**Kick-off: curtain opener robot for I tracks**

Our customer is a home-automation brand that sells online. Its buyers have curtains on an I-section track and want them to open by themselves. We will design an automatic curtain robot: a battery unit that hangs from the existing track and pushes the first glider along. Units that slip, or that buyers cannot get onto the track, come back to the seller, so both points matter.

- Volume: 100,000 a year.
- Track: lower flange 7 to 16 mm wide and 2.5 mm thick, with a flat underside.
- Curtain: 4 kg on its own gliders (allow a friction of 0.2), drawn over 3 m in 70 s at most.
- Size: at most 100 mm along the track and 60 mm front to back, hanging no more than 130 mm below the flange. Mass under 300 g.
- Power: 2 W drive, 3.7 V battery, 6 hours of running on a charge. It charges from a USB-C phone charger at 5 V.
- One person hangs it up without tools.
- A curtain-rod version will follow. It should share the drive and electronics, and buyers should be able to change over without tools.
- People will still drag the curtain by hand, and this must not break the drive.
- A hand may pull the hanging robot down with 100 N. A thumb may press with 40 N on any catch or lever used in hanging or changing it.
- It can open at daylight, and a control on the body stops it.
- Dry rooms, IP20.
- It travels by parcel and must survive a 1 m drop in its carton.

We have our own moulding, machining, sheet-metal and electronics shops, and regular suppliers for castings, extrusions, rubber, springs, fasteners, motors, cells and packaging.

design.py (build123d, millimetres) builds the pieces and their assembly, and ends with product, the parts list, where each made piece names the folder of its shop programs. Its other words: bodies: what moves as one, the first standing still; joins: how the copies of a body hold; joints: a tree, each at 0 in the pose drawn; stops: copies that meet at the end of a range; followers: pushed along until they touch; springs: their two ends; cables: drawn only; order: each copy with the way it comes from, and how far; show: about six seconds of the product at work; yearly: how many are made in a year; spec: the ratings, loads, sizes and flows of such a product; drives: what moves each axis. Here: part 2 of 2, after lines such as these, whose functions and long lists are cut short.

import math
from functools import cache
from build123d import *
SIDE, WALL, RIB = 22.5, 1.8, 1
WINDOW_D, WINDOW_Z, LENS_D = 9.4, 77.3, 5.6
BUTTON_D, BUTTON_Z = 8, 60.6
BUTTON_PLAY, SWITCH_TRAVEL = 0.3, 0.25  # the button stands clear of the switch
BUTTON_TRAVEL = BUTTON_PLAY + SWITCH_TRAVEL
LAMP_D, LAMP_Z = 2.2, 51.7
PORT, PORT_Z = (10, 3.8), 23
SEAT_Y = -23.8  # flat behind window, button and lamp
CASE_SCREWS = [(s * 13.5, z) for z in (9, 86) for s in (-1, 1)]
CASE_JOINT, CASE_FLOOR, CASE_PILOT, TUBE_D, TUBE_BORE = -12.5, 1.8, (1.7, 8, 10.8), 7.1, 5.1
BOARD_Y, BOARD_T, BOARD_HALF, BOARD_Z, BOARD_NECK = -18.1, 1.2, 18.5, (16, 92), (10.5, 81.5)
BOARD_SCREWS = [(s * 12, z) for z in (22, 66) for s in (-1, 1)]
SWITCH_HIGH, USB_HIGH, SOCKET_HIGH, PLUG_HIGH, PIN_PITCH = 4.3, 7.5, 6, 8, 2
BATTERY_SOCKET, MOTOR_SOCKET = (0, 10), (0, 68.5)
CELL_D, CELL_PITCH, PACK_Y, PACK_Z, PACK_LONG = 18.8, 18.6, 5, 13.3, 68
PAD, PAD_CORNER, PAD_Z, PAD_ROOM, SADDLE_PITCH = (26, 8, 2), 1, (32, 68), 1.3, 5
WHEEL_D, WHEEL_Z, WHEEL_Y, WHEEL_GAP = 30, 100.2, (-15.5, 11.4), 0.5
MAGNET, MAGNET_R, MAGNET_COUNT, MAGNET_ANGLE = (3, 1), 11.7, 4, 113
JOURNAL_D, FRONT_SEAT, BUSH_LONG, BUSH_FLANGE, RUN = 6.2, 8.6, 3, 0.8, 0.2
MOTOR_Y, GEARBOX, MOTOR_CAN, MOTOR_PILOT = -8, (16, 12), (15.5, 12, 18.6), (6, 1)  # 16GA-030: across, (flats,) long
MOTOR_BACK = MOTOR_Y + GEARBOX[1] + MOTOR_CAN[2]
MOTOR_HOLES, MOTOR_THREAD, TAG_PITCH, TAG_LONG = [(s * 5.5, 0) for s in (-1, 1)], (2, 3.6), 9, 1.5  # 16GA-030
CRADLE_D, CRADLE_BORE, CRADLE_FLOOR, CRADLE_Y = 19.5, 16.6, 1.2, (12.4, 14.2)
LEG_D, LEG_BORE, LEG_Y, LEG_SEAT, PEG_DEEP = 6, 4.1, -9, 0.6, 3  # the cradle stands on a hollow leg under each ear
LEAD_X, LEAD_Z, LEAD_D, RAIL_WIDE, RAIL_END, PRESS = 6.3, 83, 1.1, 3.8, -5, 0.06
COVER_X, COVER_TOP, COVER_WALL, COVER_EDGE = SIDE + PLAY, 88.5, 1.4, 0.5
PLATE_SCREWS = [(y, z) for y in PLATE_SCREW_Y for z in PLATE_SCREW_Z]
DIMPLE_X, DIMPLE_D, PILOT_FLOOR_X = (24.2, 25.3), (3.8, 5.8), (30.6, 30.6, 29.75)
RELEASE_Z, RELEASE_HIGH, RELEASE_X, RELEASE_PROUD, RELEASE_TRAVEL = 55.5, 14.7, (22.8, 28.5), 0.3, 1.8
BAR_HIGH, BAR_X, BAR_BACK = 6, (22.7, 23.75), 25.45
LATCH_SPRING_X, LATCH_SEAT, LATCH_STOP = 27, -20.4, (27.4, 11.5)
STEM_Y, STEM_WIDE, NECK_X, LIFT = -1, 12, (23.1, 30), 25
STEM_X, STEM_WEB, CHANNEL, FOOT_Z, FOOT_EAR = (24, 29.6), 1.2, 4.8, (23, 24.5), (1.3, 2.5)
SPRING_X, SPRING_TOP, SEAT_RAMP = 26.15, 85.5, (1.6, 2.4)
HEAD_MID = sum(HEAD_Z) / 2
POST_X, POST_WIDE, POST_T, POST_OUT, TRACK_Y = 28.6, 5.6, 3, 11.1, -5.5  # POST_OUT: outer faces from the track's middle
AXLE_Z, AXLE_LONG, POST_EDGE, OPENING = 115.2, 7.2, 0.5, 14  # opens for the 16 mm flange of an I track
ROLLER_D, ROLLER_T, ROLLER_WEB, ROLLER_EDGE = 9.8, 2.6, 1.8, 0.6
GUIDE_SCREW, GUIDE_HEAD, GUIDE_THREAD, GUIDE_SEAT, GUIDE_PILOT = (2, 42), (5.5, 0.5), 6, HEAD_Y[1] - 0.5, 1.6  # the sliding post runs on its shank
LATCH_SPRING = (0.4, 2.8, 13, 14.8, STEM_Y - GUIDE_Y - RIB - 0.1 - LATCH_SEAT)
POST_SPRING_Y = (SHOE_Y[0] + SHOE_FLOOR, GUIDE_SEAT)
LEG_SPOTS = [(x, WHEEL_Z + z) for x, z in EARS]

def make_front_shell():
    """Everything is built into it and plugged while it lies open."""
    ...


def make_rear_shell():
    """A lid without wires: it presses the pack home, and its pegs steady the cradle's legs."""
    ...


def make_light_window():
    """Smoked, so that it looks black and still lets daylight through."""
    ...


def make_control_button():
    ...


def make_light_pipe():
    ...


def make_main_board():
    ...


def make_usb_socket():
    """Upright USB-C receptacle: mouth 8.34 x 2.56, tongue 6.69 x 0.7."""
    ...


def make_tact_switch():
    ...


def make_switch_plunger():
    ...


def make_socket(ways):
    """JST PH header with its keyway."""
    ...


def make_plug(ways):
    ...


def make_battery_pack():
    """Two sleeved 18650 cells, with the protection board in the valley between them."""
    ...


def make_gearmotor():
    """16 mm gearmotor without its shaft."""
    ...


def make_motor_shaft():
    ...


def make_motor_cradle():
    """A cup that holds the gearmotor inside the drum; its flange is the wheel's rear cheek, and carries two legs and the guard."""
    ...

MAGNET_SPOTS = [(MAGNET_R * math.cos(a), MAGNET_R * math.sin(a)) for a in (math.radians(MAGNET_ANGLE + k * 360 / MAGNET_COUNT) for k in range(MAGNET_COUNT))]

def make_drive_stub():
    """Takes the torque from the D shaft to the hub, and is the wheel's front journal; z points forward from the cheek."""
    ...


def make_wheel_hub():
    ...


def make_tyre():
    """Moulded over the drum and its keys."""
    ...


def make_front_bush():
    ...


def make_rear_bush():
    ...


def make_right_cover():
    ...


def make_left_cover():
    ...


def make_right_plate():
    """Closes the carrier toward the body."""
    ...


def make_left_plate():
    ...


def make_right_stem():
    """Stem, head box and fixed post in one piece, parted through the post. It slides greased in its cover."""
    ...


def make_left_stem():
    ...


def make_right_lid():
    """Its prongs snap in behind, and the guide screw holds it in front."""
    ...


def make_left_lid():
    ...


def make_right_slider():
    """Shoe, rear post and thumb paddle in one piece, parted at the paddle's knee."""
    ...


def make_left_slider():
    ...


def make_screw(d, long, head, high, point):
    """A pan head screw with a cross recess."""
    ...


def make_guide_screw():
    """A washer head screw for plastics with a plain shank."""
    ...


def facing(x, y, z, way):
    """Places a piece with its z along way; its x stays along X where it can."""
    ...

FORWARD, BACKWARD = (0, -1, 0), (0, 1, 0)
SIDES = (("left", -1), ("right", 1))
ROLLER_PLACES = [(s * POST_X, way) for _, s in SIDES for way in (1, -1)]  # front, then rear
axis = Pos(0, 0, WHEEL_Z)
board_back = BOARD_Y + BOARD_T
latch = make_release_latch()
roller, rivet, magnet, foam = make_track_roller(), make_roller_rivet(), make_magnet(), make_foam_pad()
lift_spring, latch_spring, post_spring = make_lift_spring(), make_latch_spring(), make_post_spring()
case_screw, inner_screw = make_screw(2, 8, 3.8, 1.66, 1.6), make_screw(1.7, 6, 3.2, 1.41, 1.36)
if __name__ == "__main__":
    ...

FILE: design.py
    plate_screw, motor_screw, guide_screw = make_screw(1.7, 5, 3.2, 1.41, 1.36), make_screw(2, 4, 4, 1.6, 0.24), make_guide_screw()
    assembly = Compound(children=[
        Location() * make_front_shell(),  # Front shell-1
        Location() * make_rear_shell(),  # Rear shell-1
        *[facing(x, CASE_JOINT + CASE_FLOOR, z, BACKWARD) * case_screw for x, z in CASE_SCREWS],  # Case screw
        facing(0, SEAT_Y, WINDOW_Z, FORWARD) * make_light_window(),  # Light window-1
        facing(0, SEAT_Y, BUTTON_Z, FORWARD) * make_control_button(),  # Control button-1
        facing(0, SEAT_Y, LAMP_Z, FORWARD) * make_light_pipe(),  # Light pipe-1
        facing(0, board_back, 0, FORWARD) * make_main_board(),  # Main board-1
        *[facing(x, board_back, z, BACKWARD) * inner_screw for x, z in BOARD_SCREWS],  # Inner screw
        facing(0, BOARD_Y, PORT_Z, FORWARD) * make_usb_socket(),  # USB socket-1
        facing(0, BOARD_Y, BUTTON_Z, FORWARD) * make_tact_switch(),  # Tact switch-1
        facing(0, BOARD_Y, BUTTON_Z, FORWARD) * make_switch_plunger(),  # Switch plunger-1
        facing(BATTERY_SOCKET[0], board_back, BATTERY_SOCKET[1], BACKWARD) * make_socket(3),  # Battery socket-1
        facing(BATTERY_SOCKET[0], board_back, BATTERY_SOCKET[1], BACKWARD) * make_plug(3),  # Battery plug-1
        facing(MOTOR_SOCKET[0], board_back, MOTOR_SOCKET[1], BACKWARD) * make_socket(2),  # Motor socket-1
        facing(MOTOR_SOCKET[0], board_back, MOTOR_SOCKET[1], BACKWARD) * make_plug(2),  # Motor plug-1
        Pos(0, PACK_Y, PACK_Z) * make_battery_pack(),  # Battery pack-1
        *[facing(0, PACK_Y + CELL_D / 2 + PAD_ROOM, z, FORWARD) * foam for z in PAD_Z],  # Foam pad
        axis * make_motor_cradle(),  # Motor cradle-1
        *[facing(x, LEG_Y + CRADLE_FLOOR, z, BACKWARD) * inner_screw for x, z in LEG_SPOTS],  # Inner screw
        axis * make_gearmotor(),  # Gearmotor-1
        axis * make_motor_shaft(),  # Gearmotor shaft-1
        *[facing(x, MOTOR_Y - CRADLE_FLOOR, WHEEL_Z, FORWARD) * motor_screw for x, _ in MOTOR_HOLES],  # Motor screw
        axis * make_wheel_hub(),  # Wheel hub-1
        axis * make_tyre(),  # Tyre-1
        facing(0, WHEEL_Y[0], WHEEL_Z, FORWARD) * make_drive_stub(),  # Drive stub-1
        *[facing(x, WHEEL_Y[0], WHEEL_Z + z, BACKWARD) * magnet for x, z in MAGNET_SPOTS],  # Magnet
        facing(0, WHEEL_Y[0] - RUN - BUSH_FLANGE, WHEEL_Z, FORWARD) * make_front_bush(),  # Front bush-1
        facing(0, CRADLE_Y[0] - BUSH_FLANGE, WHEEL_Z, FORWARD) * make_rear_bush(),  # Rear bush-1
        Location() * make_left_cover(),  # Left cover-1
        Location() * make_right_cover(),  # Right cover-1
        Location() * make_left_plate(),  # Left plate-1
        Location() * make_right_plate(),  # Right plate-1
        *[facing(s * DIMPLE_X[0], y, z, (-s, 0, 0)) * plate_screw for _, s in SIDES for y, z in PLATE_SCREWS],  # Plate screw
        *[Pos(Z=RELEASE_Z) * Rot(Y=90 - 90 * s) * latch for _, s in SIDES],  # Release latch
        *[facing(s * LATCH_SPRING_X, LATCH_SEAT, RELEASE_Z, BACKWARD) * latch_spring for _, s in SIDES],  # Latch spring
        Location() * make_left_stem(),  # Left stem-1
        Location() * make_right_stem(),  # Right stem-1
        *[Pos(s * SPRING_X, STEM_Y, FOOT_Z[1]) * lift_spring for _, s in SIDES],  # Lift spring
        Location() * make_left_lid(),  # Left lid-1
        Location() * make_right_lid(),  # Right lid-1
        Location() * make_left_slider(),  # Left slider-1
        Location() * make_right_slider(),  # Right slider-1
        *[facing(s * POST_X, POST_SPRING_Y[0], HEAD_MID, BACKWARD) * post_spring for _, s in SIDES],  # Post spring
        *[facing(s * POST_X, GUIDE_SEAT, HEAD_MID, BACKWARD) * guide_screw for _, s in SIDES],  # Guide screw
        *[facing(x, TRACK_Y - way * (POST_OUT - AXLE_LONG - RUN / 2), AXLE_Z, (0, way, 0)) * roller for x, way in ROLLER_PLACES],  # Track roller
        *[facing(x, TRACK_Y - way * POST_OUT, AXLE_Z, (0, way, 0)) * rivet for x, way in ROLLER_PLACES],  # Roller rivet
    ])

WHITE = "#f1f1ef plastic"
MOULDED = {"Front shell": "ABS", "Rear shell": "ABS", "Control button": "ABS", "Motor cradle": "PC-ABS", "Wheel hub": "PC-ABS", "Front bush": "acetal (POM)", "Rear bush": "acetal (POM)",
           "Left cover": "ABS", "Right cover": "ABS", "Left plate": "ABS", "Right plate": "ABS", "Release latch": "acetal (POM)", "Left stem": "PC-ABS", "Right stem": "PC-ABS",
           "Left lid": "PC-ABS", "Right lid": "PC-ABS", "Left slider": "acetal (POM)", "Right slider": "acetal (POM)", "Track roller": "acetal (POM)"}
MADE = {**{name: (material, WHITE) for name, material in MOULDED.items()},
        "Light window": ("PC", "#1c1c20 plastic"), "Light pipe": ("PC", "clear"), "Tyre": ("TPE", "#eceeea rubber"), "Drive stub": ("sintered steel", "steel"),
        "Foam pad": ("foam", "black foam"), "Main board": ("FR4", "green plastic"),
        "Roller rivet": ("cold-heading steel C10C", "nickel"), **{f"{name} spring": ("spring steel", "blackened steel") for name in ("Lift", "Latch", "Post")}}
GEARMOTOR = "16GA-030 DC gear motor 5 V 2 W, 300:1, 50 rpm; steel gears for 0.2 N m, and 0.6 N m for a moment"
SWITCH = "tact switch PTS645 6 x 6 x 4.3, 1.6 N"
pieces = {name: {"folder": name.lower().replace(" ", "_"), "material": material, "finish": finish} for name, (material, finish) in MADE.items()}
pieces["Roller rivet"]["set"] = True
pieces.update({
    "Case screw": {"bought": "TAPPING 2x8"},
    "Inner screw": {"bought": "TAPPING 1.7x6"},
    "Plate screw": {"bought": "TAPPING 1.7x5"},
    "Motor screw": {"bought": "ISO7045 M2x4"},
    "Guide screw": {"bought": "washer head screw for plastics 2 x 42, part threaded", "material": "steel", "finish": "nickel", "grams": 1.2,
                    "threads": [{"male": True, "d": GUIDE_SCREW[0], "pitch": -0.9, "from": [0, 0, GUIDE_THREAD - GUIDE_SCREW[1]], "to": [0, 0, -GUIDE_SCREW[1]]}]},
    "Magnet": {"bought": "MAGNET 3x1"},
    "Gearmotor": {"bought": GEARMOTOR, "material": "steel", "finish": "zinc steel", "grams": 19,
                  "threads": [{"male": False, "d": MOTOR_THREAD[0], "pitch": 0.4, "from": [x, MOTOR_Y, 0], "to": [x, MOTOR_Y + MOTOR_THREAD[1], 0]} for x, _ in MOTOR_HOLES]},
    "Gearmotor shaft": {"bought": GEARMOTOR, "material": "steel", "finish": "stainless steel", "grams": 0.7},
    "Battery pack": {"bought": "Li-ion battery pack 2 x 18650 in parallel, 3.7 V 4000 mAh, with protection board and NTC thermistor", "material": "steel", "finish": "#2a66b8 plastic", "grams": 88},  # steel cans in a sleeve
    "USB socket": {"bought": "USB-C receptacle GT-USB-7051, upright, 16 pin, 5 V 3 A", "material": "steel", "finish": "blackened steel", "grams": 0.6},
    "Tact switch": {"bought": SWITCH, "material": "PA6", "finish": "black plastic", "grams": 0.2},
    "Switch plunger": {"bought": SWITCH, "material": "PA6", "finish": "black plastic", "grams": 0.03},
    "Battery socket": {"bought": "JST B3B-PH-K socket, 2 A", "material": "PA6", "finish": "#e8e2cf plastic", "grams": 0.2},
    "Battery plug": {"bought": "JST PHR-3 plug, 2 A", "material": "PA6", "finish": "white plastic", "grams": 0.2},
    "Motor socket": {"bought": "JST B2B-PH-K socket, 2 A", "material": "PA6", "finish": "#e8e2cf plastic", "grams": 0.15},
    "Motor plug": {"bought": "JST PHR-2 plug, 2 A", "material": "PA6", "finish": "white plastic", "grams": 0.15},
})

bodies = {"body": [], "wheel": ["Wheel hub-1", "Tyre-1", "Drive stub-1", "Gearmotor shaft-1", *(f"Magnet-{k + 1}" for k in range(MAGNET_COUNT))],
          "button": ["Control button-1"], "plunger": ["Switch plunger-1"]}
joints = [{"name": "drive wheel", "type": "hinge", "on": "body", "moves": "wheel", "at": [0, 0, WHEEL_Z], "axis": [0, 1, 0]},
          {"name": "control button", "type": "slide", "on": "body", "moves": "button", "at": [0, SEAT_Y, BUTTON_Z], "axis": [0, 1, 0], "range": [0, BUTTON_TRAVEL], "holds_by": "hand"},  # the switch pushes it back
          {"name": "switch", "type": "slide", "on": "body", "moves": "plunger", "at": [0, BOARD_Y, BUTTON_Z], "axis": [0, 1, 0], "range": [0, SWITCH_TRAVEL]}]
followers = [{"joint": "switch", "between": ["Switch plunger-1", "Control button-1"], "toward": -1}]
joins = [["Light window-1", "Front shell-1", "glue"], ["Light pipe-1", "Front shell-1", "glue"], ["Front bush-1", "Front shell-1", "press"], ["Rear bush-1", "Motor cradle-1", "press"],
         ["Tyre-1", "Wheel hub-1", "overmould"], ["Drive stub-1", "Wheel hub-1", "glue"], *([f"Magnet-{k + 1}", "Wheel hub-1", "glue"] for k in range(MAGNET_COUNT)),  # epoxy; the hexagon takes the torque
         *([f"{name}-1", "Main board-1", "solder"] for name in ("USB socket", "Tact switch", "Battery socket", "Motor socket")),
         ["Battery plug-1", "Battery socket-1", "press"], ["Motor plug-1", "Motor socket-1", "press"], ["Foam pad-1", "Battery pack-1", "glue"], ["Foam pad-2", "Battery pack-1", "glue"],
         ["Motor screw-1", "Gearmotor-1", "glue"], ["Motor screw-2", "Gearmotor-1", "glue"]]  # thread-locking adhesive that is safe on PC-ABS (Loctite 425)
stops = [{"joint": "control button", "at": 0, "between": ["Control button-1", "Front shell-1"]}, {"joint": "control button", "at": BUTTON_TRAVEL, "between": ["Control button-1", "Switch plunger-1"]}]
springs, carriers = [], []


def put(names, way=None, travel=20, **more):
    return {"put": [names] if isinstance(names, str) else names, **({"from": list(way), "travel": travel} if way else {}), **more}


for k, (side, s) in enumerate(SIDES, 1):
    cover, plate, stem, lid, slider = (f"{side.title()} {name}-1" for name in ("cover", "plate", "stem", "lid", "slider"))
    latch, guide = f"Release latch-{k}", f"Guide screw-{k}"
    screws = [f"Plate screw-{len(PLATE_SCREWS) * (k - 1) + n + 1}" for n in range(len(PLATE_SCREWS))]
    (front_roller, rear_roller), (front_rivet, rear_rivet) = ([f"{name}-{2 * k - n}" for n in (1, 0)] for name in ("Track roller", "Roller rivet"))
    outward, inward = (s, 0, 0), (-s, 0, 0)
    bodies.update({f"{side} carrier": [cover, plate, *screws, f"Latch spring-{k}", f"Lift spring-{k}"], f"{side} latch": [latch],
                   f"{side} head": [stem, lid, guide, front_rivet, f"Post spring-{k}"], f"{side} post": [slider, rear_rivet],
                   f"{side} front wheel": [front_roller], f"{side} rear wheel": [rear_roller]})
    joints += [
        {"name": f"{side} carrier", "type": "slide", "on": "body", "moves": f"{side} carrier", "at": [s * SIDE, 0, RELEASE_Z], "axis": list(outward), "range": [0, 15],  # then it is off
         "comes_out": True, "after": {f"{side} release": RELEASE_TRAVEL}, "holds_by": [latch, "Front shell-1"]},
        {"name": f"{side} release", "type": "slide", "on": f"{side} carrier", "moves": f"{side} latch", "at": [s * BAR_BACK, 0, RELEASE_Z], "axis": [0, 1, 0], "range": [0, RELEASE_TRAVEL]},
        {"name": f"{side} lift", "type": "slide", "on": f"{side} carrier", "moves": f"{side} head", "at": [s * SPRING_X, STEM_Y, COVER_TOP], "axis": [0, 0, 1], "range": [0, LIFT]},
        {"name": f"{side} opening", "type": "slide", "on": f"{side} head", "moves": f"{side} post", "at": [s * POST_X, 0, HEAD_MID], "axis": [0, 1, 0], "range": [0, OPENING]},
        {"name": f"{side} front roller", "type": "hinge", "on": f"{side} head", "moves": f"{side} front wheel", "at": [s * POST_X, TRACK_Y - ROLLER_T, AXLE_Z], "axis": [0, 1, 0]},
        {"name": f"{side} rear roller", "type": "hinge", "on": f"{side} post", "moves": f"{side} rear wheel", "at": [s * POST_X, TRACK_Y + ROLLER_T, AXLE_Z], "axis": [0, 1, 0]}]
    joins += [[lid, stem, "snap"], [front_rivet, stem, "stake"], [rear_rivet, slider, "stake"]]
    stops += [{"joint": f"{side} {joint}", "at": at, "between": pair} for joint, at, pair in (
        ("carrier", 0, [plate, "Front shell-1"]), ("release", 0, [latch, cover]), ("release", RELEASE_TRAVEL, [latch, cover]),
        ("lift", 0, [stem, cover]), ("lift", LIFT, [stem, cover]), ("opening", 0, [slider, stem]), ("opening", OPENING, [slider, stem]))]
    springs += [
        {"copy": f"Lift spring-{k}", "from": [f"{side} head", [s * SPRING_X, STEM_Y, FOOT_Z[1]]], "to": [f"{side} carrier", [s * SPRING_X, STEM_Y, SPRING_TOP]]},
        {"copy": f"Latch spring-{k}", "from": [f"{side} latch", [s * LATCH_SPRING_X, LATCH_SEAT, RELEASE_Z]], "to": [f"{side} carrier", [s * LATCH_SPRING_X, LATCH_SEAT + LATCH_SPRING[4], RELEASE_Z]]},
        {"copy": f"Post spring-{k}", "from": [f"{side} post", [s * POST_X, POST_SPRING_Y[0], HEAD_MID]], "to": [f"{side} head", [s * POST_X, POST_SPRING_Y[1], HEAD_MID]]}]
    # Each spring goes in at its free length. The guide screw's head then presses the post spring; the latch presses its own as it is
    # slid back and dropped behind its stop; and the ramp on the plate presses the lift spring.
    latch_way = [[-s * (LATCH_STOP[0] - BAR_BACK + 0.1), 0, 0], [0, LATCH_SPRING[4] - LATCH_SPRING[3], 0], [-s * 20, 0, 0]]
    carriers += [
        {"group": f"{side} post", "steps": [put(slider), put(rear_roller, FORWARD), put(rear_rivet, FORWARD), put(lid, FORWARD, 40)]},
        {"group": f"{side} head", "steps": [put(stem), put(front_roller, BACKWARD), put(front_rivet, BACKWARD), put(f"@{side} post", outward),
                                            put(f"Post spring-{k}", BACKWARD, 55), put(guide, BACKWARD, 60)]},
        {"group": f"{side} latch", "steps": [put(latch), put(f"Latch spring-{k}", BACKWARD, 3)]},
        {"group": f"{side} carrier", "steps": [put(cover), put(f"@{side} head", inward), put(f"Lift spring-{k}", inward), put(f"@{side} latch", path=latch_way),
                                               put(plate, inward), put(screws, inward)]}]

body_steps = [  # the front shell lies on its face; each plug goes in from above, in full view, after the part that its lead hangs on
    put("Front shell-1"), put(["Front bush-1", "Light window-1", "Control button-1", "Light pipe-1"], BACKWARD, 30),
    {"group": "board", "steps": [put("Main board-1"), put("USB socket-1", FORWARD), put(["Tact switch-1", "Switch plunger-1"], FORWARD), put(["Battery socket-1", "Motor socket-1"], BACKWARD)]},
    put("@board", BACKWARD, 30), put([f"Inner screw-{k + 1}" for k in range(len(BOARD_SCREWS))], BACKWARD, 30),
    {"group": "wheel", "steps": [put("Wheel hub-1"), put("Tyre-1", BACKWARD, 30),  # moulded on
                                 put("Drive stub-1", FORWARD), put([f"Magnet-{k + 1}" for k in range(MAGNET_COUNT)], FORWARD)]},
    put("@wheel", BACKWARD, 40),
    {"group": "drive", "steps": [put("Motor cradle-1"), put(["Gearmotor-1", "Gearmotor shaft-1"], BACKWARD, 40), put(["Motor screw-1", "Motor screw-2"], FORWARD), put("Rear bush-1", FORWARD, 40)]},
    put("@drive", BACKWARD, 40), put(["Inner screw-5", "Inner screw-6"], BACKWARD, 40), put("Motor plug-1", BACKWARD),
    {"group": "battery", "steps": [put("Battery pack-1"), put(["Foam pad-1", "Foam pad-2"], BACKWARD)]},
    put("@battery", BACKWARD, 40), put("Battery plug-1", BACKWARD, 12),
    put("Rear shell-1", BACKWARD, 40), put([f"Case screw-{k + 1}" for k in range(len(CASE_SCREWS))], BACKWARD, 50)]
order = [  # the body is latched to one carrier, then to the other; the hooks' ramps push each latch back
    {"group": "body", "steps": body_steps}, *carriers,
    {"group": "body and left carrier", "steps": [put("@left carrier"), put("@body", (1, 0, 0), aside={"Release latch-1": [0, RELEASE_TRAVEL, 0]})]},
    put("@right carrier"), put("@body and left carrier", (-1, 0, 0), aside={"Release latch-2": [0, RELEASE_TRAVEL, 0]})]

PLUG_Y = BOARD_Y + BOARD_T + PLUG_HIGH


def lead(colour, *points):
    return {"d": LEAD_D, "finish": f"{colour} plastic", "through": [["body", list(point), list(way)] for point, way in points]}


UP, DOWN = (0, 0, 1), (0, 0, -1)


def motor_lead(s, colour):
    """From its tag into the groove under the guard, and on to the plug."""
    tag, z, (pin, plug_z) = s * TAG_PITCH / 2, LEAD_Z + s * LEAD_D / 2, MOTOR_SOCKET
    pin += s * PIN_PITCH / 2
    return lead(colour, ((tag, MOTOR_BACK + TAG_LONG / 2, WHEEL_Z - 0.7), DOWN), ((LEAD_X, 21.5 - s * LEAD_D / 2, LEAD_Z + 5.5), DOWN), ((LEAD_X, 16, z), FORWARD), ((LEAD_X, RAIL_END, z), FORWARD),
                ((LEAD_X - 0.5, RAIL_END - 4.5 - s * LEAD_D / 2, LEAD_Z - 4.5), DOWN), ((pin + 1, PLUG_Y + 4.2, plug_z + 4), DOWN), ((pin, PLUG_Y, plug_z), FORWARD))


def battery_lead(n, colour):
    """From the pack's lower end to the plug below it."""
    x, z = BATTERY_SOCKET[0] + n * PIN_PITCH, BATTERY_SOCKET[1]
    return lead(colour, ((x, PACK_Y + 5, PACK_Z + 0.5), DOWN), ((x, PACK_Y - 1, z - 4), FORWARD), ((x, PLUG_Y + 1, z), FORWARD), ((x, PLUG_Y, z), FORWARD))


def both(joint, value):
    return {f"{side} {joint}": value for side, _ in SIDES}


TRACK_FLANGE = 2.5  # the rollers stand on it, and the springs press the tyre under it with 28 N
TRACK_LIFT = round(WHEEL_Z + WHEEL_D / 2 + TRACK_FLANGE - (AXLE_Z - ROLLER_D / 2), 1)
RUN_ANGLE = 540
RUN_TURNS = {"drive wheel": RUN_ANGLE, **both("front roller", -RUN_ANGLE * WHEEL_D / ROLLER_D), **both("rear roller", -RUN_ANGLE * WHEEL_D / ROLLER_D)}
THUMB, PULL = 40, 100  # newtons on a paddle or release button, and of a hand that drags the hanging robot down
RATED, PEAK = 0.2, 0.29  # N m at the wheel; the peak is set by the bridge's current limit
loads = [{"joint": "drive wheel", "newton_metres": PEAK}, *({"joint": joint, "newtons": THUMB} for joint in (*both("opening", 0), *both("release", 0))),
         *({"on": f"Track roller-{k + 1}", "newtons": PULL / len(ROLLER_PLACES), "way": list(UP)} for k in range(len(ROLLER_PLACES)))]

product = {
    "name": "Curtain robot for I tracks",  # flanges 7 to 16 wide; it hangs from the track in use
    "yearly": 100000,
    "pieces": pieces, "bodies": bodies, "joins": joins, "joints": joints, "followers": followers, "stops": stops, "springs": springs, "order": order,
    # The curtain hangs on its own gliders, so the robot carries no payload. After its bushes and rollers it pulls with 10 N at rated torque and 55 mm/s
    # (5 kg of curtain at a friction of 0.2), and with 15 N (8 kg) before the tyre slips. Dragged by hand, the tyre slips under 0.45 N m, which the gears bear.
    "drives": [{"joint": "drive wheel", "by": ["Gearmotor-1", "Gearmotor shaft-1"], "rated": RATED, "peak": PEAK, "speed": 300, "brake": False}],
    # Rails: USB-C, 5 V 0.5 A, feeds the charger through a fuse. The pack, 3.7 V and 1 A at most, comes by the three-core lead (plus, minus, thermistor) to its
    # socket and a resettable 1.5 A fuse. A step-up converter gives 5.5 V to a bridge of four 4 A MOSFETs, whose shunt the controller's comparator holds to 0.55 A;
    # the two-core lead from J2 reaches the motor. A diode clamps that rail at about 9 V when the robot is dragged by hand and its motor generates.
    # A regulator gives 3.3 V 20 mA to the radio controller and to the Hall switch, accelerometer, light sensor,
    # NTC thermistor, button and lamps, all on the board. The control button stops a run; there is no brake and no emergency stop.
    "cables": [motor_lead(-1, "black"), motor_lead(1, "red"), battery_lead(-1, "red"), battery_lead(0, "black"), battery_lead(1, "yellow")],
    "show": [{"move": both("opening", OPENING), "seconds": 0.7}, {"move": both("lift", 14), "seconds": 0.8}, {"move": both("opening", 0), "seconds": 0.5},
             {"move": both("lift", TRACK_LIFT), "seconds": 0.6}, {"move": {"control button": BUTTON_TRAVEL}, "seconds": 0.2}, {"move": {"control button": 0}, "seconds": 0.2},
             {"move": RUN_TURNS, "seconds": 2, "steady": True}, {"move": dict.fromkeys(RUN_TURNS, 0), "seconds": 2, "steady": True}],
    "spec": {"grams": 240, "size": [87, 53, None], "volts": 3.7, "watts": 2, "ip": 20, "run_hours": 6, "loads": loads},
}
